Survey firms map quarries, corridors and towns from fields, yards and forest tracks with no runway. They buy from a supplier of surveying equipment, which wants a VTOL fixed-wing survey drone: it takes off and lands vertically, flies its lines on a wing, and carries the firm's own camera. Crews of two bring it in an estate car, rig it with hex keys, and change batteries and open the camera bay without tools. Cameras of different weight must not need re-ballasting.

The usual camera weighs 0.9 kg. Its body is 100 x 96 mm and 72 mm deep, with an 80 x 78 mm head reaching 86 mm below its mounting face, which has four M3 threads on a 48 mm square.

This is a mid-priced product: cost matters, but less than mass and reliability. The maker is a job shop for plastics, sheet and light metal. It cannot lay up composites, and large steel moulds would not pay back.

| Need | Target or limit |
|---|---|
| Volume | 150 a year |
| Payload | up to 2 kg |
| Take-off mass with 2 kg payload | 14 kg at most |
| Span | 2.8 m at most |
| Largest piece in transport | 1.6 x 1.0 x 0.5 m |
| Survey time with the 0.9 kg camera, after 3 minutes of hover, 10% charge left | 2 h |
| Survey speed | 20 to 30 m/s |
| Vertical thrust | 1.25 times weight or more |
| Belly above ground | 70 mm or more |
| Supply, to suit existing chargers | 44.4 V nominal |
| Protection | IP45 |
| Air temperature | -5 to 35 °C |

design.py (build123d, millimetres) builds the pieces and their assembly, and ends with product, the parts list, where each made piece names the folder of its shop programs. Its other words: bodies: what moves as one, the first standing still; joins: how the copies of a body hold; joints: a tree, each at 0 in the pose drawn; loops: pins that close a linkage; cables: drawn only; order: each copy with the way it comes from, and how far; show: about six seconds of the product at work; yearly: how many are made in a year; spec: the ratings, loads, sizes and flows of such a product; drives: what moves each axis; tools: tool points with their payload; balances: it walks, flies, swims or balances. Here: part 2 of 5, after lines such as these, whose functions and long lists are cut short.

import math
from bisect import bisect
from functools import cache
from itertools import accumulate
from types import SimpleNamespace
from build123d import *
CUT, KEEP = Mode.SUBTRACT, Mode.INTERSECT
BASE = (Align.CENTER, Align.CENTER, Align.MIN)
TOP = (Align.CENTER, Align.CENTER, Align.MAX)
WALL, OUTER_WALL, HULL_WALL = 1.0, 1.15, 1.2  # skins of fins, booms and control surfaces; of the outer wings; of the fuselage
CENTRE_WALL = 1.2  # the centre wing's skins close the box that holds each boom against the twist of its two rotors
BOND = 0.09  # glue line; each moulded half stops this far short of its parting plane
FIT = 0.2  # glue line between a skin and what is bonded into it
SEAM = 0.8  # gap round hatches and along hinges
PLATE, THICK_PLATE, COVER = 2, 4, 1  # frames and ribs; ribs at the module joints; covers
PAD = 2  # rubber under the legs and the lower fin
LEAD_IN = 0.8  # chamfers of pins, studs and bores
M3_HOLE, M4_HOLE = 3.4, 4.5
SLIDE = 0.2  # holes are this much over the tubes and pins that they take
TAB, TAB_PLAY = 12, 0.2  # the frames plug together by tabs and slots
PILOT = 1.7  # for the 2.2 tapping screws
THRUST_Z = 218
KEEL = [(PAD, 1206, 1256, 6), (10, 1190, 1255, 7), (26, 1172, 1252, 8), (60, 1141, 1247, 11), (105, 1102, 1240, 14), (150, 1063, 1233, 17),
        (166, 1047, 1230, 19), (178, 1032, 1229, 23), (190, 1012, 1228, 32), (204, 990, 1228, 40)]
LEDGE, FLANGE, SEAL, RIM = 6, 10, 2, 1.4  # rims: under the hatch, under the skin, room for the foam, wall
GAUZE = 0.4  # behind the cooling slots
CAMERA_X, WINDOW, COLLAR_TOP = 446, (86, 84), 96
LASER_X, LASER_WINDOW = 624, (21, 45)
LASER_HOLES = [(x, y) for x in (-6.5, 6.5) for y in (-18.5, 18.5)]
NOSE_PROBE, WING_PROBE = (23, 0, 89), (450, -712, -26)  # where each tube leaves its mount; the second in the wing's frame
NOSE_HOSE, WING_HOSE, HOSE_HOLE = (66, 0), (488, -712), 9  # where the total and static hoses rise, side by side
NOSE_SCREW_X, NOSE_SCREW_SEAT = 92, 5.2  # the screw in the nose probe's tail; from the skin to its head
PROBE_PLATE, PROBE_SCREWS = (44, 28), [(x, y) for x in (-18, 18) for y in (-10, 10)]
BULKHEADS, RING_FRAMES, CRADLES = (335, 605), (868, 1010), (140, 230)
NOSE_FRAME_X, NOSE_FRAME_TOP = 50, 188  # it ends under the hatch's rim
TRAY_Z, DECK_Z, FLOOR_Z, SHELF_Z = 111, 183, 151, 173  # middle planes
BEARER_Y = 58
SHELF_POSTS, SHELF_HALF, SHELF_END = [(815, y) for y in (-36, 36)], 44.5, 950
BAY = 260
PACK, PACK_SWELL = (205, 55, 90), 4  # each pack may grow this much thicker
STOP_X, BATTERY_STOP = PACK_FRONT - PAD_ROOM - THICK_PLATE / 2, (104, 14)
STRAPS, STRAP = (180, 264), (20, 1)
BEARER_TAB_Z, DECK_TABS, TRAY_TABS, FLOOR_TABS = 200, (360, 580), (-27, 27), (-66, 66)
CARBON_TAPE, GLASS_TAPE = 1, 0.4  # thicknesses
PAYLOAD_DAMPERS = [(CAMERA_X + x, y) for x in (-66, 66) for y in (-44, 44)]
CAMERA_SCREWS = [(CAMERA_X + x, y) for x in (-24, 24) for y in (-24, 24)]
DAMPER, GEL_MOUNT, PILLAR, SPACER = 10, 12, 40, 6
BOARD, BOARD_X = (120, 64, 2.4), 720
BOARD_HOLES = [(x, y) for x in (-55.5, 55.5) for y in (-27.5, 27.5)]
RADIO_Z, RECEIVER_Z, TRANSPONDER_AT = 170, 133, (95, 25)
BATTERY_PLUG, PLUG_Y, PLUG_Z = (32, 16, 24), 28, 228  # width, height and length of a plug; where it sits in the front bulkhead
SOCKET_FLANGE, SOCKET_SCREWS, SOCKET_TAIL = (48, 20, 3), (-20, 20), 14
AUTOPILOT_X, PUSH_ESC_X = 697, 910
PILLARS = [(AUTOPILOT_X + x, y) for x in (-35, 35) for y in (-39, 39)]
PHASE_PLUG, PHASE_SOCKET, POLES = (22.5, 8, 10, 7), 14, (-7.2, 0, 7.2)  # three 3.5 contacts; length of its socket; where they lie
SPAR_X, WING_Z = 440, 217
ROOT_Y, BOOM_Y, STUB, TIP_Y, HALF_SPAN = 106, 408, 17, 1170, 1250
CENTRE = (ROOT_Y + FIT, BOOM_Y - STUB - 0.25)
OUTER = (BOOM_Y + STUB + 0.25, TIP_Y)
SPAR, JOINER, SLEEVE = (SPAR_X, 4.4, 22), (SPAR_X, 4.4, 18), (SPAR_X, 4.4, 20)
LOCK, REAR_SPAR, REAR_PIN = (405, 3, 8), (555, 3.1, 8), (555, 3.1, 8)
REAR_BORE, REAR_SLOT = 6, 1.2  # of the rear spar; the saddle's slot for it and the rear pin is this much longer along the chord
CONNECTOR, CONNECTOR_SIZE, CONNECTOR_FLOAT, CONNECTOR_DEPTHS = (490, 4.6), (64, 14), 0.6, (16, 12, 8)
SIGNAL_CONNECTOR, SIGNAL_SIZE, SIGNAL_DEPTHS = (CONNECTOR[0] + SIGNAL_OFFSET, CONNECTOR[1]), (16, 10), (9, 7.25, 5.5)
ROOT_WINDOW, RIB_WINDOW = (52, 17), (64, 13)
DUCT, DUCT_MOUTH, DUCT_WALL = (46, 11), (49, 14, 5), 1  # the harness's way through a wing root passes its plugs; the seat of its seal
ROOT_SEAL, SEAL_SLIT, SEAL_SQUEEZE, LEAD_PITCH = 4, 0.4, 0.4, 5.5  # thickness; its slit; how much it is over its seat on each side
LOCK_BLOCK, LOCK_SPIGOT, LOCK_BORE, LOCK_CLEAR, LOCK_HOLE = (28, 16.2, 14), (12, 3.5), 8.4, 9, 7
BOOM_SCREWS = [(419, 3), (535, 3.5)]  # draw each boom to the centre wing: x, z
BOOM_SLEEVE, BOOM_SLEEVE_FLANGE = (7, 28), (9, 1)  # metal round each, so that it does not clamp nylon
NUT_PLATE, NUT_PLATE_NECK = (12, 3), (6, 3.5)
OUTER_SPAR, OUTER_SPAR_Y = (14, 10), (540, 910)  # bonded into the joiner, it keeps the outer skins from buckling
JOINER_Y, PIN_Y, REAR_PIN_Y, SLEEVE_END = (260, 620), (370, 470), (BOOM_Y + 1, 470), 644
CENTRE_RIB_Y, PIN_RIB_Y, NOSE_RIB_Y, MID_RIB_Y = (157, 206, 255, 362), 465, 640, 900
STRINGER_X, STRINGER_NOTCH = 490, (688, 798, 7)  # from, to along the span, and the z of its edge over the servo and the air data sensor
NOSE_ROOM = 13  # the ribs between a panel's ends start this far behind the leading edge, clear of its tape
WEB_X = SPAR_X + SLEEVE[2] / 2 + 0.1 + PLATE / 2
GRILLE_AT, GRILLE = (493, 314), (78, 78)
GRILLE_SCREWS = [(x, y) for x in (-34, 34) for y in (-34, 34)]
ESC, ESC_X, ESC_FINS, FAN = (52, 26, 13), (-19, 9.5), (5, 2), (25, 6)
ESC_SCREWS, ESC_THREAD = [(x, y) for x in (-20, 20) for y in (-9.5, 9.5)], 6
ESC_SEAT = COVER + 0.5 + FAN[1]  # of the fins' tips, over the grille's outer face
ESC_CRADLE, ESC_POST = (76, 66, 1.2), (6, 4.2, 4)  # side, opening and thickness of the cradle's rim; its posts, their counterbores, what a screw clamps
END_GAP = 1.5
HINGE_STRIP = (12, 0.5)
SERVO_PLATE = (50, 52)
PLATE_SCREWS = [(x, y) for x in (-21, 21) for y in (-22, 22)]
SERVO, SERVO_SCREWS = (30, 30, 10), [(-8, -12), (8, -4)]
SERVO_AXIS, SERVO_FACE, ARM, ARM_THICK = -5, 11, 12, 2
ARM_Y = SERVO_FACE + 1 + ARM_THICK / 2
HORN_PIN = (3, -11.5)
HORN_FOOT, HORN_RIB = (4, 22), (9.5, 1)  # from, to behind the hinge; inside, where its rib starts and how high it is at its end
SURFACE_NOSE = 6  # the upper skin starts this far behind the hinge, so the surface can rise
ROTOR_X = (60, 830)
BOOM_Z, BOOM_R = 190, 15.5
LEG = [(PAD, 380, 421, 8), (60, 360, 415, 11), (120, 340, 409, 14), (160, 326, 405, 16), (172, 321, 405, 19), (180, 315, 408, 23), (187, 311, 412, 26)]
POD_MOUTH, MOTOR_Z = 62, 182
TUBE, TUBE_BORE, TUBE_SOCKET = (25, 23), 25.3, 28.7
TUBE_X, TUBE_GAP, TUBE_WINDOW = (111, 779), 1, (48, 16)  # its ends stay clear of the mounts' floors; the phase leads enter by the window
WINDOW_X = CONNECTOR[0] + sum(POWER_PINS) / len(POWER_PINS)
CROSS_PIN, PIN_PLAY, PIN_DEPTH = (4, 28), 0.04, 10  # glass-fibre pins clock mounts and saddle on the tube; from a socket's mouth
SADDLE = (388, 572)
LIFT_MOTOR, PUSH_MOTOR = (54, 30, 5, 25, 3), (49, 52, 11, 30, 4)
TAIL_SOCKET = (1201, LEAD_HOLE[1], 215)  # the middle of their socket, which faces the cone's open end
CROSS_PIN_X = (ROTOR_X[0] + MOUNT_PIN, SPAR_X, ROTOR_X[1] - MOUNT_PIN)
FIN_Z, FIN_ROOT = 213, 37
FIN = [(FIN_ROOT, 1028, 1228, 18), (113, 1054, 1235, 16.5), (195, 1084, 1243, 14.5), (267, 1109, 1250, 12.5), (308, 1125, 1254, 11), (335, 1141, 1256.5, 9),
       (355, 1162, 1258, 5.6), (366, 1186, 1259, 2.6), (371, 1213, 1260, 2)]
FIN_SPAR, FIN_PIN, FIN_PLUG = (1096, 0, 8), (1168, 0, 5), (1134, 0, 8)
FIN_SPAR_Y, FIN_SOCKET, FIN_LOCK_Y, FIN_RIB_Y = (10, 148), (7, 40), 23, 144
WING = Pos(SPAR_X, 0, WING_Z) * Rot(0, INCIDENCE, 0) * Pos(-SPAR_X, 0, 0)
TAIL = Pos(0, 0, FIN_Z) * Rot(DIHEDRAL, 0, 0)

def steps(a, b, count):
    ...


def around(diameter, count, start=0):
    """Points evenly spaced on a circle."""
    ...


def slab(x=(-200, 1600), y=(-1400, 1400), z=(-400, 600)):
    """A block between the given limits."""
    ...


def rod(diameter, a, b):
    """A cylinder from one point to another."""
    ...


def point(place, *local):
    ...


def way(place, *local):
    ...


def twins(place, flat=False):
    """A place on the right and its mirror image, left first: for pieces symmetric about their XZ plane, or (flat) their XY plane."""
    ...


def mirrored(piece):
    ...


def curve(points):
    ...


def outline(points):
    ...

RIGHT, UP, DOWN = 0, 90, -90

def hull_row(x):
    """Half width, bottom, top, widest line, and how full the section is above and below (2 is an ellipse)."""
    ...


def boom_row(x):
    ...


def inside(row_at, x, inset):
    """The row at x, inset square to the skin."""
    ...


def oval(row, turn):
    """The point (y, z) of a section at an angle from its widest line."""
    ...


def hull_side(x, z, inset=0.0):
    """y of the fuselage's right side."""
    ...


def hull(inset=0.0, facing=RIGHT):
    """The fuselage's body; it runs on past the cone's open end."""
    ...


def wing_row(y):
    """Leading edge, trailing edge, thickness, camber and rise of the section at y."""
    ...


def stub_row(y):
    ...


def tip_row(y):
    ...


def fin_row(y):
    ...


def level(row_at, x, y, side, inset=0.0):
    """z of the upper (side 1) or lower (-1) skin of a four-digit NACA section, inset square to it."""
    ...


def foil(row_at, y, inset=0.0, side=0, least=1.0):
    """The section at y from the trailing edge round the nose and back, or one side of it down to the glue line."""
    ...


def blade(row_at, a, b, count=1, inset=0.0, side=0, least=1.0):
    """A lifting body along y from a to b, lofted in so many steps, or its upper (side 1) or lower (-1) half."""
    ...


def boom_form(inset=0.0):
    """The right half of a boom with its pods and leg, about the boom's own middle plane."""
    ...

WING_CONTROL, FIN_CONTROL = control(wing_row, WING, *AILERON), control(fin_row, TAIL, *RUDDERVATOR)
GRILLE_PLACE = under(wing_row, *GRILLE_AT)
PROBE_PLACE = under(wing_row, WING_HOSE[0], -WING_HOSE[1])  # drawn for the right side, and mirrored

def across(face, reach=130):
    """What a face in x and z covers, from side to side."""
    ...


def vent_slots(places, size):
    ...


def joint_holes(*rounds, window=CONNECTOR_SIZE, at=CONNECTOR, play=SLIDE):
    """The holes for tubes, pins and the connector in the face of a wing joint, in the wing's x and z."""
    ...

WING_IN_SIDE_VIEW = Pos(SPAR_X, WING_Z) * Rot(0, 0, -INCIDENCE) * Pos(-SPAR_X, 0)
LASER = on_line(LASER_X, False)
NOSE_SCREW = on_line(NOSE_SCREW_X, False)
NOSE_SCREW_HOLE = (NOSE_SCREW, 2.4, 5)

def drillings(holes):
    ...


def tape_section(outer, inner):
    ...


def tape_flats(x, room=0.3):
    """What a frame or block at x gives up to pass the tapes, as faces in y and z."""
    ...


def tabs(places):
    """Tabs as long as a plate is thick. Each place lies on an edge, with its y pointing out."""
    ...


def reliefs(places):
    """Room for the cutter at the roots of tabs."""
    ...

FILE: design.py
def slots(places, thickness=PLATE):
    """Round-ended slots, along each place's x, that the corners of a tab just enter."""
    width = thickness + TAB_PLAY
    with BuildSketch() as sketch:
        with Locations(*places):
            SlotCenterToCenter(TAB + TAB_PLAY - math.sqrt(width ** 2 - thickness ** 2), width)
    return sketch.sketch


def on_edge(points, turn=0):
    return [Location(p, turn) for p in points]


def frame_outline(x, inset=0.0, thickness=PLATE):
    """The inside of the fuselage at a frame, as a face in y and z."""
    rows = [inside(hull_row, x + d, HULL_WALL + FIT + inset) for d in (-thickness / 2, thickness / 2)]
    row = (min(r[0] for r in rows), max(r[1] for r in rows), min(r[2] for r in rows), *rows[0][3:])
    return Face(Wire([Edge.make_spline([Vector(*oval(row, a)) for a in steps(0, 2 * math.pi, 48)[:-1]], periodic=True)]))


def at_frame(x):
    return Location(Plane.YZ.offset(x))


def bulkhead(x, windows, level_tabs, sockets=()):
    """Windows: (y, z, width, height). Level tabs: (y, z) of the slots for a tray or floor. Sockets: the middle (y, z) of each cut-out for a pack's socket."""
    with BuildPart() as plate:
        with BuildSketch():
            add(frame_outline(x))
            add(slots(on_edge(level_tabs) + on_edge([(y, BEARER_TAB_Z) for y in (-BEARER_Y, BEARER_Y)], 90)), mode=CUT)
            for y, z, w, h in windows:
                with Locations((y, z)):
                    RectangleRounded(w, h, 8, mode=CUT)
            for spot in sockets:
                with Locations(spot):
                    RectangleRounded(BATTERY_PLUG[0] + 0.6, BATTERY_PLUG[1] + 0.6, 2, mode=CUT)
                    with Locations(*[(y, 0) for y in SOCKET_SCREWS]):
                        Circle(M3_HOLE / 2, mode=CUT)
        extrude(amount=PLATE / 2, both=True)
    return plate.part


@cache
def make_front_bulkhead():
    """Closes the battery bay, is the packs' rear stop, and carries their two sockets"""
    return bulkhead(BULKHEADS[0], [(0, 200, 92, 22), (-41, 153, 70, 50), (41, 153, 70, 50), (0, 97, 56, 16.2)], [(y, TRAY_Z) for y in TRAY_TABS],
                    [(-PLUG_Y, PLUG_Z), (PLUG_Y, PLUG_Z)])


@cache
def make_rear_bulkhead():
    return bulkhead(BULKHEADS[1], [(0, 200, 92, 76), (-32, 126, 48, 32), (32, 126, 48, 32)], [(y, FLOOR_Z) for y in FLOOR_TABS])


def ring_frame(x, width, notched=False):
    with BuildPart() as plate:
        with BuildSketch():
            add(frame_outline(x))
            add([frame_outline(x, width), *tape_flats(x)], mode=CUT)
            if notched:  # for the controller's shelf to slide in
                with Locations((0, SHELF_Z)):
                    SlotCenterToCenter(2 * SHELF_HALF + 0.4, PLATE + 0.4, mode=CUT)
        extrude(amount=PLATE / 2, both=True)
    return plate.part


@cache
def make_ring_frame():
    return ring_frame(RING_FRAMES[0], 10, True)


@cache
def make_tail_frame():
    return ring_frame(RING_FRAMES[1], 9)


@cache
def make_socket_frame():
    """Holds the socket of the pusher's phases, within a finger's reach of the tail ring"""
    x, y, z = TAIL_SOCKET
    with BuildPart() as plate:
        with BuildSketch():
            add(frame_outline(x))
            add(tape_flats(x), mode=CUT)
            with Locations((y, z)):
                Rectangle(PHASE_PLUG[0] + FIT, PHASE_PLUG[1] + FIT, mode=CUT)
                with GridLocations(PHASE_PLUG[0] - 1.2, PHASE_PLUG[1] - 1.2, 2, 2):  # room for the cutter
                    Circle(1.15, mode=CUT)
            with Locations((0, THRUST_Z + 10.5), (0, THRUST_Z - 14)):
                SlotOverall(18, 6, mode=CUT)
        extrude(amount=PLATE / 2, both=True)
    return plate.part


@cache
def make_nose_frame():
    """Carries the radio, the satellite receiver and both regulators, which are reached by the battery hatch"""
    with BuildPart() as plate:
        with BuildSketch():
            add(frame_outline(NOSE_FRAME_X))
            add(tape_flats(NOSE_FRAME_X, 0.6), mode=CUT)
            with Locations((0, NOSE_FRAME_TOP)):
                Rectangle(120, 120, align=(Align.CENTER, Align.MAX), mode=KEEP)
            with Locations((0, RADIO_Z), (0, RECEIVER_Z)):
                SlotOverall(40, 18, mode=CUT)
        extrude(amount=PLATE / 2, both=True)
    return plate.part


def cradle(x):
    top = on_edge([(y, TRAY_Z - PLATE / 2) for y in TRAY_TABS])
    with BuildPart() as plate:
        with BuildSketch():
            add(frame_outline(x, -FIT / 2))
            add(tape_flats(x), mode=CUT)
            with Locations((0, TRAY_Z - PLATE / 2)):
                Rectangle(96, 60, align=(Align.CENTER, Align.MAX), mode=KEEP)
            with Locations((0, TRAY_Z - 11)):
                SlotOverall(36, 10, mode=CUT)
            add(tabs(top))
            add(reliefs(top), mode=CUT)
        extrude(amount=PLATE / 2, both=True)
    return plate.part


@cache
def make_front_cradle():
    return cradle(CRADLES[0])


@cache
def make_rear_cradle():
    return cradle(CRADLES[1])


def shelf_outline(x0, x1, z):
    """The inside of the fuselage at the height of a level plate, as a face in x and y."""
    edge = [Vector(x, min(hull_side(x, z + d, HULL_WALL + FIT / 2) for d in (-PLATE / 2, PLATE / 2))) for x in steps(x0, x1, 12)]
    other = [Vector(p.X, -p.Y) for p in edge]
    return Face(Wire([curve(edge), Edge.make_line(edge[-1], other[-1]), curve(other[::-1]), Edge.make_line(other[0], edge[0])]))


@cache
def make_battery_tray():
    """Floor of the battery bay, with slots for the straps"""
    rear = BULKHEADS[0] - PLATE / 2
    end = on_edge([(rear, y) for y in TRAY_TABS], -90)
    with BuildPart() as tray:
        with BuildSketch():
            add(shelf_outline(rear - BAY, rear, TRAY_Z))
            add(tabs(end))
            add(reliefs(end), mode=CUT)
            for xs, thickness in ((CRADLES, PLATE), ([STOP_X], THICK_PLATE)):
                add(slots(on_edge([(x, y) for x in xs for y in TRAY_TABS], 90), thickness), mode=CUT)
            add(vent_slots([(x, y) for x in (156, 203, 244, 288, 312) for y in (-27, 27)], (16, 40)), mode=CUT)
            with Locations(*[(x, s * (PACK[1] + 1 + PACK_SWELL / 2)) for x in STRAPS for s in (-1, 1)]):
                RectangleRounded(STRAP[0] + 4, PACK_SWELL + 3, 2, mode=CUT)
        extrude(amount=PLATE / 2, both=True)
    return tray.part


@cache
def make_battery_stop():
    """Stands on the tray ahead of the packs, and backs their front pad"""
    foot = on_edge([(y, 0) for y in TRAY_TABS], 180)
    with BuildPart() as stop:
        with BuildSketch() as sketch:
            Rectangle(*BATTERY_STOP, align=(Align.CENTER, Align.MIN))
            fillet(sketch.vertices().group_by(Axis.Y)[-1], 5)
            add(tabs(foot))
            add(reliefs(foot), mode=CUT)
        extrude(amount=THICK_PLATE / 2, both=True)
    return stop.part


BEARER_X = (BULKHEADS[0] + PLATE / 2, BULKHEADS[1] - PLATE / 2)


@cache
def make_wing_bearer():
    """One of two side plates that hang the bulkheads and the payload deck on the wing's spars"""
    edges = [Location((x, BEARER_TAB_Z), turn) for x, turn in zip(BEARER_X, (90, -90))] + on_edge([(x, DECK_Z + PLATE / 2) for x in DECK_TABS], 180)
    with BuildPart() as plate:
        with BuildSketch():
            with Locations((BEARER_X[0], DECK_Z + PLATE / 2)):
                Rectangle(BEARER_X[1] - BEARER_X[0], 55, align=(Align.MIN, Align.MIN))
            Polygon((470, 239.5), (BEARER_X[1] + 1, 226), (BEARER_X[1] + 1, 242), align=None, mode=CUT)
            add(tabs(edges))
            add(reliefs(edges), mode=CUT)
            add(WING_IN_SIDE_VIEW * joint_holes(SPAR, REAR_SPAR, window=ROOT_WINDOW), mode=CUT)
            with Locations((382, 212)):
                RectangleRounded(68, 34, 10, mode=CUT)
            with Locations((490, 198)):
                SlotOverall(90, 12, mode=CUT)
            with Locations((566, 198)):
                SlotOverall(44, 12, mode=CUT)
        extrude(amount=PLATE / 2, both=True)
    return plate.part


@cache
def make_payload_deck():
    with BuildPart() as deck:
        with BuildSketch():
            with Locations((BEARER_X[0], 0)):
                Rectangle(BEARER_X[1] - BEARER_X[0], 2 * BEARER_Y + 8, align=(Align.MIN, Align.CENTER))
            add(slots(on_edge([(x, y) for x in DECK_TABS for y in (-BEARER_Y, BEARER_Y)])), mode=CUT)
            with Locations((CAMERA_X, 0)):
                RectangleRounded(104, 88, 12, mode=CUT)
            with Locations((562, 0)):
                RectangleRounded(56, 88, 12, mode=CUT)
            with Locations(*PAYLOAD_DAMPERS):
                Circle(M3_HOLE / 2, mode=CUT)
        extrude(amount=PLATE / 2, both=True)
    return deck.part


PAYLOAD_Z = DECK_Z - PLATE - DAMPER


@cache
def make_payload_plate():
    with BuildPart() as plate:
        with BuildSketch():
            with Locations((CAMERA_X, 0)):
                RectangleRounded(148, 104, 8)
                with Locations((-50, 0), (50, 0)):
                    RectangleRounded(30, 56, 8, mode=CUT)
                Circle(3.3, mode=CUT)  # clears a 1/4-20 UNC camera screw
            with Locations(*PAYLOAD_DAMPERS, *CAMERA_SCREWS):
                Circle(M3_HOLE / 2, mode=CUT)
        extrude(amount=PLATE / 2, both=True)
    return plate.part


BOARD_SCREWS = [(BOARD_X + x, y) for x, y in BOARD_HOLES]


@cache
def make_avionics_floor():
    front = on_edge([(BEARER_X[1] + PLATE, y) for y in FLOOR_TABS], 90)
    with BuildPart() as floor:
        with BuildSketch():
            add(shelf_outline(BULKHEADS[1] + PLATE / 2, RING_FRAMES[0] - 22, FLOOR_Z))
            add(tabs(front))
            add(reliefs(front), mode=CUT)
            with Locations((632, 0)):
                RectangleRounded(30, 110, 10, mode=CUT)
            with Locations((BOARD_X, 0)):
                RectangleRounded(90, BOARD[1], 10, mode=CUT)
            with Locations((SHELF_POSTS[0][0], 0)):
                RectangleRounded(44, 56, 10, mode=CUT)
            with Locations(*PILLARS, *BOARD_SCREWS, *SHELF_POSTS):
                Circle(M3_HOLE / 2, mode=CUT)
        extrude(amount=PLATE / 2, both=True)
    return floor.part


UPPER_Z = FLOOR_Z + PLATE + PILLAR + GEL_MOUNT


@cache
def make_avionics_tray():
    """The upper level, for the flight controller. Its 0.23 kg on four gel mounts rings at 33 Hz, a third of the rotors' rate"""
    with BuildPart() as tray:
        with BuildSketch():
            rear, half = PILLARS[-1]
            with Locations((AUTOPILOT_X, 0)):
                RectangleRounded(2 * (rear - AUTOPILOT_X + 6), 2 * (half + 6), 6)
            with Locations((AUTOPILOT_X, -20), (AUTOPILOT_X, 20)):
                SlotOverall(36, 10, mode=CUT)
            with Locations(*PILLARS):
                Circle(M3_HOLE / 2, mode=CUT)
        extrude(amount=PLATE / 2, both=True)
    return tray.part


@cache
def make_controller_shelf():
    """Carries the pusher's controller over the belly slots. It slides into the ring frame, and two screws under the avionics hatch hold its arms"""
    (x, y), ring = SHELF_POSTS[1], RING_FRAMES[0]
    side = [(ring - 8, y - 5), (x - 6, y - 5), (x - 6, y + 5), (ring - 10, y + 5), (ring - 5, SHELF_HALF), (ring + 5, SHELF_HALF), (ring + 10, 28),
            (SHELF_END, 20)]
    with BuildPart() as shelf:
        with BuildSketch() as sketch:
            Polygon(*side[::-1], *((u, -v) for u, v in side), align=None)
            fillet(sketch.vertices(), 3)
            with Locations(*SHELF_POSTS):
                Circle(M3_HOLE / 2, mode=CUT)
        extrude(amount=PLATE / 2, both=True)
    return shelf.part


def fin_block(socket, length, locked):
    """Bonded in the top of the cone; it takes a pin of each upper fin."""
    x, z, d = socket
    with BuildPart() as block:
        add(hull(HULL_WALL + FIT, UP))
        add(slab(x=(x - length / 2, x + length / 2), y=(-40, 40), z=(FIN_Z - 0.5, 260)), mode=KEEP)
        for flat in tape_flats(x, 0.6):
            extrude(at_frame(x) * flat, length, both=True, mode=CUT)
        for fin in twins(TAIL):
            s = math.copysign(1, way(fin, 0, 1, 0).Z)
            add(rod(d + SLIDE, point(fin, x, s * FIN_SOCKET[0], 0), point(fin, x, s * FIN_SOCKET[1], 0)), mode=CUT)
            if locked:
                add(rod(M3_HOLE, point(fin, x, s * FIN_LOCK_Y, -6), point(fin, x, s * FIN_LOCK_Y, 8)), mode=CUT)
                add(rod(6.5, point(fin, x, s * FIN_LOCK_Y, 6.5), point(fin, x, s * FIN_LOCK_Y, 30)), mode=CUT)
    return block.part


@cache
def make_fin_spar_block():
    return fin_block(FIN_SPAR, 16, True)


@cache
def make_fin_pin_block():
    return fin_block(FIN_PIN, 10, False)


PITOT, HOSE = (96, 13), 3  # a probe's free length, and its length in the mount; diameter of its hoses


def probe_mount(profile, hose):
    """A streamlined blade that holds a pitot-static tube at its origin and leads the two hoses up into the skin."""
    length = max(x for x, z in profile)
    with BuildPart() as mount:
        with BuildSketch(Plane.XZ):
            Polygon(*profile, align=None)
        extrude(amount=8, both=True)
        with BuildSketch(Plane.XY.offset(-20)):
            with BuildLine():
                Spline((-0.5, 4.5), (0.35 * length, 6.5), (length + 0.5, 1))
                Spline((-0.5, -4.5), (0.35 * length, -6.5), (length + 0.5, -1))
                Line((-0.5, 4.5), (-0.5, -4.5))
                Line((length + 0.5, 1), (length + 0.5, -1))
            make_face()
        extrude(amount=60, mode=KEEP)
        add(rod(6.2, (-1, 0, 0), (PITOT[1] + 0.1, 0, 0)), mode=CUT)
        with BuildSketch(Plane.XZ):
            Polygon((PITOT[1], -1.8), (hose - 4, -1.8), (hose + 2, 4), (hose + 2, 40), (hose - 3, 40), (hose - 3, 7), (hose - 9, 1.8), (PITOT[1], 1.8), align=None)
        extrude(amount=HOSE + 0.2, both=True, mode=CUT)
    return mount.part


@cache
def make_nose_probe_mount():
    with BuildPart() as mount:
        add(Pos(*NOSE_PROBE) * probe_mount([(0, -5), (60, -5), (92, -2.5), (92, 6), (30, 18), (12, 18), (10, 6), (0, 5)], NOSE_HOSE[0] - NOSE_PROBE[0]))
        add(hull(-BOND, DOWN), mode=CUT)
        with Locations(NOSE_SCREW * Pos(0, 0, NOSE_SCREW_SEAT)):
            Cylinder(NOSE_SCREW_HOLE[1] / 2, 10, align=TOP, mode=CUT)
            Cylinder(2.3, 3, align=BASE, mode=CUT)
    return mount.part


@cache
def make_wing_probe_mount():
    """On the probe plate, under the left wing only."""
    x, y, z = WING_PROBE
    with BuildPart() as mount:
        add(Pos(x, -y, z) * probe_mount([(0, -5), (62, -3.5), (90, 1), (90, 3), (54, 17), (52, 22), (18, 22), (16, 7), (0, 5)], WING_HOSE[0] - x))
        add(Pos(0, 0, -BOND) * blade(wing_row, *OUTER), mode=CUT)
        add(PROBE_PLACE * slab(x=(-60, 60), y=(-20, 20), z=(-BOND, 20)), mode=CUT)
        mirror(about=Plane.XZ, mode=Mode.REPLACE)
    return mount.part


LASER_SEAT = 0.4  # the rangefinder's face lies this far out from the belly line


@cache
def make_rangefinder_bezel():
    with BuildPart() as bezel:
        with BuildSketch(Plane(LASER).offset(-6)):
            RectangleRounded(LASER_WINDOW[0] + 6, LASER_WINDOW[1] + 6, 3)
        extrude(amount=8)
        add(hull(-BOND, DOWN), mode=CUT)
        with BuildSketch(Plane(LASER).offset(LASER_SEAT)):
            Rectangle(LASER_WINDOW[0] - 1, LASER_WINDOW[1] - 1)
        extrude(amount=-8, mode=CUT)
        with BuildSketch(Plane(LASER).offset(-1)):
            with Locations((0, -7.5), (0, 7.5)):
                RectangleRounded(14, 12, 3)
            with Locations(*LASER_HOLES):
                Circle(1.15)
        extrude(amount=5, mode=CUT)
    return bezel.part


def pad(rows):
    length, width = rows[0][2] - rows[0][1], rows[0][3]
    with BuildPart() as foot:
        with BuildSketch():
            SlotOverall(length + 2, width)
        extrude(amount=PAD)
    return foot.part


@cache
def make_leg_pad():
    return pad(LEG)


@cache
def make_fin_pad():
    return pad(KEEL)


# ================================================================ wings and upper fins
def hinge_x(c, y):
    return c.inner[0] + (c.outer[0] - c.inner[0]) * (y - c.inner[1]) / (c.outer[1] - c.inner[1])


def surface_notch(c, side, further=0.0, shorter=0.0):
    """What the control surface takes out of the upper or lower skin, seen from above."""
    ahead, inner, outer = further + (SEAM / 2 if side < 0 else SEAM), c.inner[1] + shorter, c.outer[1] - shorter
    with BuildSketch() as sketch:
        Polygon((c.inner[0] - ahead, inner), (c.inner[0] + 110, inner), (c.inner[0] + 110, outer), (c.outer[0] - ahead, outer), align=None)
        fillet(sketch.vertices(), 2.1)
    return sketch.sketch


def window(place, size, grow=0.0):
    """The window in a skin for a flush cover, seen from above."""
    with BuildSketch() as sketch:
        with Locations((place.position.X, place.position.Y)):
            RectangleRounded(size[0] + 1 + 2 * grow, size[1] + 1 + 2 * grow, 3.5 + grow)
    return sketch.sketch


def disc(x, y, diameter):
    return Face(Wire.make_circle(diameter / 2, Plane((x, y, 0))))


def surface_edge(side):
    """How far behind the hinge a control surface's upper or lower skin starts."""
    return SEAM / 2 if side < 0 else SURFACE_NOSE


def surface_cuts(c, side):
    """What is trimmed off ahead of a control surface's upper or lower skin, and the slot for its horn."""
    back = surface_edge(side)
    with BuildSketch() as sketch:
        ends = (c.inner[1] - 10, c.outer[1] + 10)
        Polygon(*((hinge_x(c, y) + back, y) for y in ends), *((hinge_x(c, y) - 220, y) for y in ends[::-1]), align=None)
        fillet(sketch.vertices(), 2.1)
        if side < 0:
            with Locations(Location(tuple(point(c.horn, sum(HORN_FOOT) / 2 + 0.2, 0, -WALL))[:2], -c.skew)):
                SlotCenterToCenter(HORN_FOOT[1] - HORN_FOOT[0], PLATE + 0.3)
    return sketch.sketch


CONTROL_OF = {"outer": WING_CONTROL, "aileron": WING_CONTROL, "fin": FIN_CONTROL, "ruddervator": FIN_CONTROL}
MOVING = ("aileron", "ruddervator")


def skin_cuts(panel, side, left=False):
    """What the router takes out of a skin, drawn for the right side."""
    if panel == "centre":
        return [window(GRILLE_PLACE, GRILLE)] if side < 0 else [disc(LOCK[0], LOCK_Y, LOCK_HOLE)]
    c = CONTROL_OF[panel]
    if panel in MOVING:
        return [surface_cuts(c, side)]
    cuts = [surface_notch(c, side)] + ([window(c.plate, SERVO_PLATE)] if side < 0 else [])
    return cuts + ([window(PROBE_PLACE, PROBE_PLATE)] if left and side < 0 and panel == "outer" else [])


def skin_form(panel, side, inset=0.0, past=0.0):
    """The solid under a skin; it runs so far past the open ends."""
    if panel == "fin":
        return blade(fin_row, FIN_ROOT + 0.25 - past, FIN[-1][0] - 5.5 * inset, 28, inset, side)
    if panel in MOVING:
        c = CONTROL_OF[panel]
        return blade(c.row_at, c.inner[1] + END_GAP - past, c.outer[1] - END_GAP + past, 1 if c is WING_CONTROL else 8, inset, side)
    a, b = CENTRE if panel == "centre" else OUTER
    return blade(wing_row, a - past, b + past, 1, inset, side)


def skin(panel, side, left=False):
    """The upper (side 1) or lower half of a wing panel, a fin or a control surface."""
    with BuildPart() as half:
        add(skin_form(panel, side))
        add(skin_form(panel, side, {"outer": OUTER_WALL, "centre": CENTRE_WALL}.get(panel, WALL), 2), mode=CUT)
        if panel == "outer":  # rebates for the hinge strip and round the covers' windows
            rebates = [surface_notch(WING_CONTROL, side, HINGE_STRIP[0] / 2 + 0.5, END_GAP)] + [window(WING_CONTROL.plate, SERVO_PLATE, 2)] * (side < 0)
            rebates += [window(PROBE_PLACE, PROBE_PLATE, 2)] * (side < 0 and left)
            add([skin_form(panel, side, WALL, 2) & Solid.extrude(Pos(0, 0, -30) * r.face(), (0, 0, 60)) for r in rebates], mode=CUT)
        for cut in skin_cuts(panel, side, left):
            extrude(Pos(0, 0, -30) * cut, 60, dir=(0, 0, 1), mode=CUT)
        if left:
            mirror(about=Plane.XZ, mode=Mode.REPLACE)
    return half.part


LOCK_Y = CENTRE[1] - THICK_PLATE - LOCK_BLOCK[1] / 2
SKINS = {f"{hand} {panel} {face} skin": (panel, side, hand == "Left") for hand in ("Left", "Right") for panel in ("centre", *CONTROL_OF)
         for face, side in (("upper", 1), ("lower", -1))}


@cache
def make_skin(name):
    return skin(*SKINS[name])


def nose_tape(row_at, a, b, count=1, wall=WALL):
    """Glass tape behind a leading edge. It is bonded into the lower skin, and the upper one closes over it"""
    nose = slice(19, 26)
    with BuildPart() as strip:
        add(Solid.make_loft([tape_section(*(foil(row_at, y, wall + FIT + d)[nose] for d in (0, GLASS_TAPE))) for y in steps(a, b, count)], ruled=count == 1))
    return strip.part


CENTRE_TAPE, OUTER_TAPE = (CENTRE[0] + PLATE + 1, CENTRE[1] - THICK_PLATE - 1), (OUTER[0] + THICK_PLATE + 1, TIP_Y - 10)
FIN_TAPE = (FIN_ROOT + THICK_PLATE + 1, FIN[4][0])


@cache
def make_right_centre_nose_tape():
    return nose_tape(wing_row, *CENTRE_TAPE, wall=CENTRE_WALL)


@cache
def make_left_centre_nose_tape():
    return mirrored(make_right_centre_nose_tape())


@cache
def make_right_outer_nose_tape():
    return nose_tape(wing_row, *OUTER_TAPE, wall=OUTER_WALL)


@cache
def make_left_outer_nose_tape():
    return mirrored(make_right_outer_nose_tape())


@cache
def make_fin_nose_tape():
    return nose_tape(fin_row, *FIN_TAPE, 12)


def behind_tape(row_at, y, end=1600):
    return row_at(y)[0] + NOSE_ROOM, end


def rib(row_at, y, thickness, holes=None, x=(0, 1600), least=4):
    """A rib, drawn in the x and z of its wing. y is its thinner side."""
    wall = WALL if row_at is fin_row else OUTER_WALL if y > OUTER[0] else CENTRE_WALL
    points = [Vector(p.X, p.Z) for p in foil(row_at, y, wall + FIT, least=least)]
    with BuildPart() as plate:
        with BuildSketch():
            add(Face(outline(points)))
            with Locations((x[0], 0)):
                Rectangle(x[1] - x[0], 80, align=(Align.MIN, Align.CENTER), mode=KEEP)
            if holes:
                add(holes, mode=CUT)
        extrude(amount=thickness / 2, both=True)
    return plate.part


@cache
def make_centre_root_rib():
    """The only rib of the centre panel that is bonded to the spars. The others slide on them, as the skins grow more with heat than carbon does"""
    return rib(wing_row, CENTRE[0] + PLATE, PLATE, joint_holes(SPAR, REAR_SPAR, (395, 3, 16), window=DUCT))


CENTRE_RIBS = dict(zip(("First centre rib", "Second centre rib", "Third centre rib", "Fourth centre rib"), CENTRE_RIB_Y))


@cache
def make_centre_rib(name):
    """Holds the centre panel's skins to their section, and takes a lifting hand's load to the spars"""
    y = CENTRE_RIBS[name] + PLATE / 2
    return rib(wing_row, y, PLATE, joint_holes(SPAR, REAR_SPAR, (405, 3, 14), window=RIB_WINDOW), behind_tape(wing_row, y))


@cache
def make_centre_end_rib():
    with BuildSketch() as holes:
        add(joint_holes(SPAR, REAR_SPAR, (*BOOM_SCREWS[0], M4_HOLE - SLIDE), (*BOOM_SCREWS[1], NUT_PLATE_NECK[0])))
        with Locations(LOCK[:2]):
            RectangleRounded(LOCK_SPIGOT[0] + FIT, LOCK_SPIGOT[0] + FIT, 2.1)
    return rib(wing_row, CENTRE[1], THICK_PLATE, holes.sketch)


FEED, SERVO_LEAD, DATA, TWIN = 3.5, 2.6, 2.2, 2  # diameters of leads
# They pass a wing root in one row: plus, command and minus of each controller, the servo's lead, and on the left the air data sensor's
ROOT_LEADS = (FEED, TWIN, FEED, FEED, TWIN, FEED, SERVO_LEAD, DATA)
ROOT_LEAD_X = [CONNECTOR[0] + LEAD_PITCH * (k - (len(ROOT_LEADS) - 1) / 2) for k in range(len(ROOT_LEADS))]

def root_seal(count):
    """A slit bung: it opens like a book and is laid round the harness when its plugs are through. The duct's mouth squeezes it shut, and it pulls out again.

    What comes in by a grille stays out of the fuselage"""
    with BuildPart() as seal:
        with BuildSketch():
            with Locations(CONNECTOR):
                RectangleRounded(DUCT_MOUTH[0] + 2 * SEAL_SQUEEZE, DUCT_MOUTH[1] + 2 * SEAL_SQUEEZE, 2 + SEAL_SQUEEZE)
            with Locations((ROOT_LEAD_X[count - 1], CONNECTOR[1])):
                Rectangle(DUCT_MOUTH[0], SEAL_SLIT, align=(Align.MAX, Align.CENTER), mode=CUT)
            for x, d in zip(ROOT_LEAD_X, ROOT_LEADS[:count]):
                with Locations((x, CONNECTOR[1])):
                    Circle(d / 2, mode=CUT)
        extrude(amount=ROOT_SEAL / 2, both=True)
    return seal.part


@cache
def make_right_root_seal():
    return root_seal(len(ROOT_LEADS) - 1)


@cache
def make_left_root_seal():
    return root_seal(len(ROOT_LEADS))


@cache
def make_outer_root_rib():
    holes = joint_holes(SLEEVE, REAR_PIN, LOCK, (386, 2, 10), (465, 4.8, 16), (487, 4.8, 14), window=SIGNAL_SIZE, at=SIGNAL_CONNECTOR)
    return rib(wing_row, OUTER[0] + THICK_PLATE, THICK_PLATE, holes)


@cache
def make_pin_rib():
    return rib(wing_row, PIN_RIB_Y + PLATE / 2, PLATE, joint_holes(SLEEVE, REAR_PIN, LOCK, window=(56, 13)), behind_tape(wing_row, PIN_RIB_Y))


@cache
def make_nose_rib():
    """Keeps the wing's nose in shape ahead of the sleeve's outer end"""
    return rib(wing_row, NOSE_RIB_Y + PLATE / 2, PLATE, disc(408, 2, 10), behind_tape(wing_row, NOSE_RIB_Y, SPAR_X - SLEEVE[2] / 2 - 0.1))


@cache
def make_spar_rib():
    """Hands the outer wing's lift to the end of the outer spar, on which it slides"""
    return rib(wing_row, MID_RIB_Y + PLATE / 2, PLATE, disc(*JOINER[:2], OUTER_SPAR[0] + SLIDE), behind_tape(wing_row, MID_RIB_Y, WEB_X - PLATE / 2 - 0.1))


REAR_WEB = 8  # the rear webs stand this far ahead of the hinges


@cache
def make_middle_rib():
    between_webs = WEB_X + PLATE / 2, hinge_x(WING_CONTROL, MID_RIB_Y) - REAR_WEB - PLATE / 2 - 0.1
    return rib(wing_row, MID_RIB_Y + PLATE / 2, PLATE, disc(470, 3.7, 10), x=between_webs)


@cache
def make_fin_root_rib():
    with BuildSketch() as holes:
        for x, z, d in (FIN_SPAR, FIN_PIN, FIN_PLUG):
            with Locations((x, z)):
                Circle(d / 2 + 0.05)
    return rib(fin_row, FIN_ROOT + 0.25 + THICK_PLATE, THICK_PLATE, holes.sketch)


@cache
def make_fin_rib():
    return rib(fin_row, FIN_RIB_Y + PLATE / 2, PLATE, disc(*FIN_SPAR[:2], FIN_SPAR[2] + 0.1), behind_tape(fin_row, FIN_RIB_Y, 1180))


# Name: the control surface, and the middle of the rib
CLOSING_RIBS = {f"{end} {kind} rib": (c, y) for c, kind in zip((WING_CONTROL, FIN_CONTROL), MOVING)
                for end, y in (("Inner", c.inner[1] - FIT - PLATE / 2), ("Outer", c.outer[1] + FIT + PLATE / 2))}


@cache
def make_closing_rib(name):
    """Shuts the wing or fin at one end of a control surface, from the rear web to the trailing edge"""
    c, y = CLOSING_RIBS[name]
    y += PLATE / 2
    return rib(c.row_at, y, PLATE, x=(max(hinge_x(c, y - d) for d in (0, PLATE)) - REAR_WEB + PLATE / 2 + 0.1, 1600), least=1)


def web_place(a, b):
    """A web from a to b (x, y): its x runs along it, its y is the wing's z."""
    along = Vector(*b) - Vector(*a)
    return Location(Plane(Vector(*a), along, along.cross(Vector(0, 0, 1))))


def web(row_at, a, b, wall=WALL, thickness=PLATE, notch=None, top_gap=FIT):
    """A shear web that stands between the skins"""
    place, length = web_place(a, b), math.dist(a, b)

    def corner(u, side):
        inset = wall + (top_gap if side > 0 else FIT)
        return u, side * min(side * level(row_at, p.X, p.Y, side, inset) for p in (point(place, u, 0, d) for d in (-thickness / 2, thickness / 2)))

    with BuildPart() as plate:
        with BuildSketch():
            stations = steps(0, length, 1 if row_at is wing_row else 6)
            Polygon(*(corner(u, -1) for u in stations), *(corner(u, 1) for u in stations[::-1]), align=None)
            if notch:
                with Locations((notch[0] - a[1], notch[2])):
                    RectangleRounded(notch[1] - notch[0], 40, 4, align=(Align.MIN, Align.MAX), mode=CUT)
        extrude(amount=thickness / 2, both=True)
    return plate.part


def rear_web_line(c):
    return [(hinge_x(c, y) - REAR_WEB, y) for y in (c.inner[1] - 2, c.outer[1] + 2)]


def spar_line(c):
    return [(hinge_x(c, y) + (HORN_RIB[0] - FIT - PLATE / 2) / c.axis.Y, y) for y in (c.inner[1] + 2 * END_GAP, c.outer[1] - 2 * END_GAP)]


TIP_SPIGOT = 8
MAIN_WEB = [(WEB_X, PIN_RIB_Y + PLATE / 2), (WEB_X, TIP_Y - TIP_SPIGOT - 0.2)]


@cache
def make_main_web():
    return web(wing_row, *MAIN_WEB, OUTER_WALL)


# The stringers halve the skins' free width between the webs, so that they buckle at 6 g and not in a gust
INNER_STRINGER = [(STRINGER_X, PIN_RIB_Y + PLATE / 2), (STRINGER_X, MID_RIB_Y - PLATE / 2)]
OUTER_STRINGER = [(STRINGER_X, MID_RIB_Y + PLATE / 2), (STRINGER_X, MAIN_WEB[1][1])]


@cache
def make_inner_stringer():
    return web(wing_row, *INNER_STRINGER, OUTER_WALL, COVER, STRINGER_NOTCH)


@cache
def make_outer_stringer():
    return web(wing_row, *OUTER_STRINGER, OUTER_WALL, COVER)


@cache
def make_aileron_web():
    return web(wing_row, *rear_web_line(WING_CONTROL), OUTER_WALL, top_gap=FIT - BOND)  # the upper skin slopes away from its square edge


@cache
def make_ruddervator_web():
    return web(fin_row, *rear_web_line(FIN_CONTROL))


@cache
def make_aileron_spar():
    return web(wing_row, *spar_line(WING_CONTROL))


@cache
def make_ruddervator_spar():
    return web(fin_row, *spar_line(FIN_CONTROL))


@cache
def make_right_wing_tip():
    """The upturned tip, hollow, with a spigot that is bonded between the skins."""
    with BuildPart() as tip:
        add(blade(tip_row, TIP_Y + FIT, HALF_SPAN, 26))
        add(blade(tip_row, TIP_Y + 2, HALF_SPAN - 9, 22, WALL, least=2.5), mode=CUT)
        extrude(Pos(0, 1, 0) * Face(outline(foil(wing_row, TIP_Y, OUTER_WALL + FIT, least=4))), TIP_SPIGOT + 1, dir=(0, -1, 0))
        extrude(Pos(0, 3, 0) * Face(outline(foil(wing_row, TIP_Y, OUTER_WALL + FIT + RIM, least=4))), TIP_SPIGOT + 4, dir=(0, -1, 0), mode=CUT)
    return tip.part


@cache
def make_left_wing_tip():
    return mirrored(make_right_wing_tip())


def hinge_strip(c):
    with BuildPart() as strip:  # aramid cloth
        Box(HINGE_STRIP[0], c.span - 8, HINGE_STRIP[1])
    return strip.part


@cache
def make_aileron_hinge():
    return hinge_strip(WING_CONTROL)


@cache
def make_ruddervator_hinge():
    return hinge_strip(FIN_CONTROL)


def horn(c):
    """An open horn, drawn in the x and z of its hinge. Inside it is a whole rib, bonded to both skins, that butts on the spar

    It is pushed through the lower skin's slot from inside, and cannot come out by it. A stalled servo puts under 2 MPa on its glue."""
    under_skin, (front, rear), (start, least) = -WALL - HINGE_STRIP[1], HORN_FOOT, HORN_RIB

    def inner(u, side):
        spots = [point(c.horn, u, d, 0) for d in (-PLATE / 2, PLATE / 2)]
        hits = [point(c.horn.inverse(), p.X, p.Y, level(c.row_at, p.X, p.Y, side, WALL + FIT)) for p in spots]
        return min(((p.X, p.Z) for p in hits), key=lambda p: side * p[1])

    end = next(u for u in range(rear, 60) if inner(u + 1, 1)[1] - inner(u + 1, -1)[1] < least)
    lower, upper = ([inner(u, side) for u in steps(a, end, 4)] for side, a in ((-1, rear + 0.6), (1, start)))
    neck = -HINGE_STRIP[1] / 2 - 0.15  # under the hinge strip and the spar
    with BuildPart() as part:
        with BuildSketch():
            with BuildLine():
                Polyline((rear, under_skin), *lower, *upper[::-1], (start, neck), (front, neck), (front, under_skin), (HORN_PIN[0] - 3, HORN_PIN[1]))
                ThreePointArc((HORN_PIN[0] - 3, HORN_PIN[1]), (HORN_PIN[0] - 2.1, HORN_PIN[1] - 2.1), (HORN_PIN[0], HORN_PIN[1] - 3))
                ThreePointArc((HORN_PIN[0], HORN_PIN[1] - 3), (14, -11), (rear, under_skin))
            make_face()
            with Locations((10.5, -6.8)):
                SlotOverall(9, 4.6, rotation=25, mode=CUT)
            with Locations(HORN_PIN, (start - 0.7, neck + 0.7)):  # the pin's hole, and room for the cutter behind the spar
                Circle(1.05, mode=CUT)
        extrude(amount=PLATE / 2, both=True)
    return part.part


@cache
def make_horn():
    return horn(WING_CONTROL)


@cache
def make_fin_horn():
    return horn(FIN_CONTROL)


def servo_plate(c):
    """The flush cover that carries a servo, with the slot for its arm."""
    with BuildPart() as plate:
        with BuildSketch():
            RectangleRounded(*SERVO_PLATE, 3)
            with Locations(*PLATE_SCREWS):
                Circle(1.2, mode=CUT)
            with Locations(Rot(0, 0, -c.skew)):
                with Locations(*SERVO_SCREWS):
                    Circle(1.2, mode=CUT)
                with Locations((SERVO_AXIS, ARM_Y)):
                    SlotOverall(17, ARM_THICK + 1.4, mode=CUT)
        extrude(amount=COVER / 2, both=True)
    return plate.part


@cache
def make_aileron_servo_plate():
    return servo_plate(WING_CONTROL)


@cache
def make_fin_servo_plate():
    return servo_plate(FIN_CONTROL)


@cache
def make_probe_plate():
    """The flush cover that carries the wing's probe outside and its sensor inside."""
    with BuildPart() as plate:
        with BuildSketch():
            RectangleRounded(*PROBE_PLATE, 3)
            Circle(HOSE + 0.5, mode=CUT)
            with Locations(*PROBE_SCREWS):
                Circle(1.2, mode=CUT)
        extrude(amount=COVER / 2, both=True)
    return plate.part


def cover_frame(place, room, size, screws, ledge, sunk=0.0, boss=6.5):
    """Bonded inside a lower skin round a window: the ledge and the screw bosses for a flush cover, sunk if a cradle lies under the cover"""
    seat = COVER + sunk
    with BuildPart() as frame:
        with BuildSketch(Plane(place).offset(-1)):
            RectangleRounded(size[0] + 9, size[1] + 9, 6)
        extrude(amount=4.6)
        add(room, mode=KEEP)
        with BuildSketch(Plane(place).offset(seat)):
            RectangleRounded(size[0] - 0.6, size[1] - 0.6, 3)
        extrude(amount=2.2)
        with BuildSketch(Plane(place).offset(-2)):
            RectangleRounded(size[0] - 2 * ledge, size[1] - 2 * ledge, 6)
        extrude(amount=8, mode=CUT)
        if sunk:
            with BuildSketch(Plane(place).offset(seat)):
                RectangleRounded(ESC_CRADLE[0] + 0.6, ESC_CRADLE[0] + 0.6, 3)
            extrude(amount=-4, mode=CUT)
            with BuildSketch(Plane(place).offset(COVER)):
                RectangleRounded(size[0] + 0.6, size[1] + 0.6, 3)
            extrude(amount=-4, mode=CUT)
        with BuildSketch(Plane(place).offset(seat)):
            with Locations(*screws):
                Circle(2.6)
        extrude(amount=boss)
        with BuildSketch(Plane(place)):
            with Locations(*screws):
                Circle(PILOT / 2)
        extrude(amount=seat + boss + 1.5, mode=CUT)
    return frame.part


@cache
def make_right_aileron_servo_frame():
    return cover_frame(WING_CONTROL.plate, blade(wing_row, *OUTER, 1, OUTER_WALL + FIT), SERVO_PLATE, PLATE_SCREWS, 3.5)


@cache
def make_left_aileron_servo_frame():
    return mirrored(make_right_aileron_servo_frame())


@cache
def make_probe_frame():
    return mirrored(cover_frame(PROBE_PLACE, blade(wing_row, *OUTER, 1, OUTER_WALL + FIT), PROBE_PLATE, PROBE_SCREWS, 3.5))


@cache
def make_right_fin_servo_frame():
    return cover_frame(FIN_CONTROL.plate, blade(fin_row, 50, 160, 3, WALL + FIT), SERVO_PLATE, PLATE_SCREWS, 3.5)


@cache
def make_left_fin_servo_frame():
    return mirrored(make_right_fin_servo_frame())


@cache
def make_right_grille_frame():
    return cover_frame(GRILLE_PLACE, blade(wing_row, *CENTRE, 1, CENTRE_WALL + FIT), GRILLE, GRILLE_SCREWS, 4, ESC_CRADLE[2], 8)


@cache
def make_left_grille_frame():
    return mirrored(make_right_grille_frame())


@cache
def make_grille():
    """Cover of two lift controllers: three rows of six slots. Their fans draw through the middle row, and the air leaves the fins by the outer ones."""
    with BuildPart() as grille:
        with BuildSketch():
            RectangleRounded(*GRILLE, 3)
            with GridLocations(9.5, 22, 6, 3):
                SlotOverall(17, 3.5, rotation=90, mode=CUT)
            with Locations(*GRILLE_SCREWS):
                Circle(1.2, mode=CUT)
        extrude(amount=COVER)
    return grille.part


ESC_POSTS = [(x + v, u) for x in ESC_X for u, v in ESC_SCREWS]  # on the grille; each stands over a web between its slots


@cache
def make_grille_gauze():
    """Bonded behind a grille's slots, under the fans. It is notched round the cradle's posts and their arms."""
    with BuildPart() as sheet:
        with BuildSketch(Plane.XY.offset(COVER)):
            RectangleRounded(56, 64, 3)
            with Locations(*ESC_POSTS):
                Circle(ESC_POST[0] / 2 + 0.2, mode=CUT)
            with Locations(*[(x, y + math.copysign(10, y)) for x, y in ESC_POSTS]):
                Rectangle(4.4, 20, mode=CUT)
        extrude(amount=GAUZE)
    return sheet.part


@cache
def make_controller_cradle():
    """Clamped under a grille by its four screws. Two lift controllers are screwed to its posts, with their fins clear of the slots"""
    (side, window_side, rim), (post, counterbore, grip) = ESC_CRADLE, ESC_POST
    with BuildPart() as holder:
        with BuildSketch(Plane.XY.offset(COVER)):
            RectangleRounded(side, side, 3)
            RectangleRounded(window_side, window_side, 6, mode=CUT)
            with Locations(*GRILLE_SCREWS):
                Circle(1.2, mode=CUT)
        extrude(amount=rim)
        add([slab(x=(x - 2, x + 2), y=(y, math.copysign(window_side / 2 + 1.4, y)), z=(COVER, COVER + 3)) for x, y in ESC_POSTS])
        with Locations(*[(x, y, COVER) for x, y in ESC_POSTS]):
            Cylinder(post / 2, ESC_SEAT - COVER, align=BASE)
            Cylinder(1.2, ESC_SEAT, align=BASE, mode=CUT)
            Cylinder(counterbore / 2, ESC_SEAT - grip - COVER, align=BASE, mode=CUT)
    return holder.part


LOCK_THREAD_X = BOOM_SCREWS[0][0] - LOCK[0]
LOCK_BLOCK_X = LOCK_THREAD_X + 6 - LOCK_BLOCK[0] / 2


@cache
def make_lock_block():
    """Bonded behind the centre wing's end rib, with a square spigot in it; a pull presses it against the rib.

    It is tapped M4 for the boom's front screw, and an M3 screw through it and the outer wing's pin locks that wing"""
    length, thick, high = LOCK_BLOCK
    with BuildPart() as block:
        with Locations((LOCK_BLOCK_X, 0)):
            Box(length, high, thick)
        with BuildSketch(Plane.XY.offset(thick / 2)):
            RectangleRounded(LOCK_SPIGOT[0], LOCK_SPIGOT[0], 2)
        extrude(amount=LOCK_SPIGOT[1])
        Cylinder(LOCK_BORE / 2, 2 * thick, mode=CUT)
        chamfer(block.faces().sort_by(Axis.Z)[-1].inner_wires()[0].edges(), LEAD_IN)
        Cylinder(M3_HOLE / 2, 2 * high, rotation=(90, 0, 0), mode=CUT)
        with Locations((LOCK_THREAD_X, 0)):
            Cylinder(2, 2 * thick, mode=CUT)
    return block.part


def lock_pin(diameter, length, hole):
    """A pin along z with a chamfered nose at z = 0 and a tapped M3 cross hole"""
    with BuildPart() as pin:
        Cylinder(diameter / 2, length, align=BASE)
        chamfer(pin.edges().filter_by(GeomType.CIRCLE), LEAD_IN)
        with Locations((0, 0, hole)):
            Cylinder(1.5, 12, rotation=(90, 0, 0), mode=CUT)
    return pin.part


@cache
def make_wing_lock_pin():
    return lock_pin(LOCK[2], PIN_Y[1] - PIN_Y[0], LOCK_Y - PIN_Y[0])


@cache
def make_fin_spar():
    return lock_pin(FIN_SPAR[2], FIN_SPAR_Y[1] - FIN_SPAR_Y[0], FIN_LOCK_Y - FIN_SPAR_Y[0])


# ================================================================ booms
def on_pod(x, y):
    """A place on top of a boom, z out of it."""
    def spot(u, v):
        half, bottom, top, mid = boom_row(u)[:4]
        return Vector(u, v, mid + (top - mid) * math.sqrt(1 - (v / half) ** 2))
    along = spot(x + 1, y) - spot(x - 1, y)
    return Location(Plane(spot(x, y), along, along.cross(spot(x, y + 1) - spot(x, y - 1))))


# Over the motors' screws; blanking plugs shut them
DRIVER_HOLES = [(on_pod(x + u, v), LOCK_HOLE, 3) for x in ROTOR_X for u, v in around(LIFT_MOTOR[3], 4, 45) if v > 0]


def pod_mouth(x):
    """Seen from the side: the cut that leaves a round mouth for the motor under a pod."""
    edge = []
    for turn in steps(0, math.pi, 8):
        u, y = x + POD_MOUTH / 2 * math.cos(turn), POD_MOUTH / 2 * math.sin(turn)
        half, bottom, top, mid, above, below = boom_row(u)
        edge.append(Vector(u, mid - (mid - bottom) * (1 - (y / half) ** below) ** (1 / below)))
    inner = [edge[0] + (0.5, 2), *edge[2:-2], edge[-1] + (-0.5, 2)]
    corners = [inner[-1], Vector(inner[-1].X, 150), Vector(inner[0].X, 150), inner[0]]
    with BuildSketch() as sketch:
        add(Face(Wire([Edge.make_spline(inner), *(Edge.make_line(a, b) for a, b in zip(corners, corners[1:]))])))
        fillet(sketch.vertices().sort_by(Axis.Y)[-2:], 4.1)
    return sketch.sketch


def wing_seat():
    """Seen from the side: what the wing section of the saddle takes out of a boom's back."""
    seat = [Vector(p.X - BOND, p.Z - BOND) for p in foil(stub_row, 0, side=-1)[1:-2]]
    corners = [seat[-1], seat[-1] + (12, 0.8), seat[-1] + (12, 40), seat[0] + (-3, 40), seat[0] + (-3, 6), seat[0]]
    return WING_IN_SIDE_VIEW * Face(Wire([curve(seat), *(Edge.make_line(a, b) for a, b in zip(corners, corners[1:]))]))


@cache
def make_right_boom_half():
    with BuildPart() as half:
        add(boom_form(0.0))
        add(boom_form(WALL), mode=CUT)
        add(across(wing_seat(), 30), mode=CUT)
        add([across(pod_mouth(x), 40) for x in ROTOR_X] + drillings(DRIVER_HOLES), mode=CUT)
    return half.part


@cache
def make_left_boom_half():
    return mirrored(make_right_boom_half())


def rear_slot():
    """In the wing's x and z: it holds the rear spar and pin up and down, and leaves them free along the chord."""
    with BuildSketch() as sketch:
        with Locations(REAR_PIN[:2]):
            SlotCenterToCenter(REAR_SLOT, REAR_PIN[2])
    return sketch.sketch


def cross_hole(x, z):
    return rod(CROSS_PIN[0], (x, -STUB, z), (x, STUB, z))


SLEEVE_SEAT = CENTRE[1] + BOOM_SLEEVE[1] - BOOM_Y  # of the boom sleeves' flanges, outboard of the boom's middle
SADDLE_LEAD_IN = 0.6


@cache
def make_boom_saddle():
    """The wing section between centre and outer panel, alike on the left and the right. The boom's tube runs through its socket, and is pinned there.

    It slides onto both spars and two screws draw it to the centre panel, so the aircraft stands with its outer wings off. The phase leads pass its open middle."""
    side_wall, band = 2, (BOOM_SCREWS[1][0] - 7, REAR_PIN[0] + 8)
    with BuildPart() as saddle:
        add(WING * blade(stub_row, -STUB, STUB))
        add(WING * (blade(stub_row, side_wall - STUB, STUB - side_wall, 1, HULL_WALL, least=2) - slab(x=band)), mode=CUT)
        add(rod(TUBE_SOCKET, (SADDLE[0], 0, BOOM_Z), (SADDLE[1], 0, BOOM_Z)))
        with BuildSketch(Plane.XZ):
            Polygon((395, 200), (455, 200), (455, 217), (395, 217), align=None)
            Polygon((band[0], 200), (566, 200), (566, 213), (band[0], 213), align=None)
        extrude(amount=4, both=True)
        for x, z, d in ((*SPAR[:2], SPAR[2] + 7), (*LOCK[:2], LOCK_CLEAR + 5), (*BOOM_SCREWS[0], BOOM_SLEEVE_FLANGE[0] + 8)):
            add(WING * rod(d, (x, 1 - STUB, z), (x, STUB - 1, z)))
        openings = joint_holes((385, 2, 6), (574, 2.3, 5), *((x, z, BOOM_SLEEVE[0]) for x, z in BOOM_SCREWS)).faces()
        seats = [disc(*SPAR), disc(*LOCK[:2], LOCK_CLEAR), rear_slot()]
        add([across(WING_IN_SIDE_VIEW * f, 30) for f in (*openings, *seats)], mode=CUT)
        mouths = [point(WING, x, y, z) for x, z, d in (SPAR, LOCK, REAR_PIN) for y in (-STUB, STUB)]
        rims = [w for f in saddle.faces().filter_by(Plane.XZ) for w in f.inner_wires() if any((Face(w).center() - p).length < 1 for p in mouths)]
        chamfer([edge for w in rims for edge in w.edges()], SADDLE_LEAD_IN)
        add([WING * rod(BOOM_SLEEVE_FLANGE[0] + 0.5, (x, s * (SLEEVE_SEAT - BOND), z), (x, s * 30, z)) for x, z in BOOM_SCREWS for s in (-1, 1)], mode=CUT)
        add(rod(TUBE_BORE, (SADDLE[0] - 1, 0, BOOM_Z), (SADDLE[1] + 1, 0, BOOM_Z)), mode=CUT)
        add(cross_hole(CROSS_PIN_X[1], BOOM_Z), mode=CUT)
        add(slab(x=[WINDOW_X + u * (TUBE_WINDOW[0] / 2 + 2) for u in (-1, 1)], y=(side_wall + 0.5 - STUB, STUB - side_wall - 0.5), z=(BOOM_Z + 8, 215)), mode=CUT)
    return saddle.part


@cache
def make_socket_plate():
    """Shuts the saddle's outboard window, and carries the outer wing's socket"""
    with BuildPart() as plate:
        with BuildSketch():
            with Locations(CONNECTOR):
                RectangleRounded(*CONNECTOR_SIZE, 2)
            add(joint_holes(window=SIGNAL_SIZE, at=SIGNAL_CONNECTOR), mode=CUT)
        extrude(amount=PLATE / 2, both=True)
    return plate.part
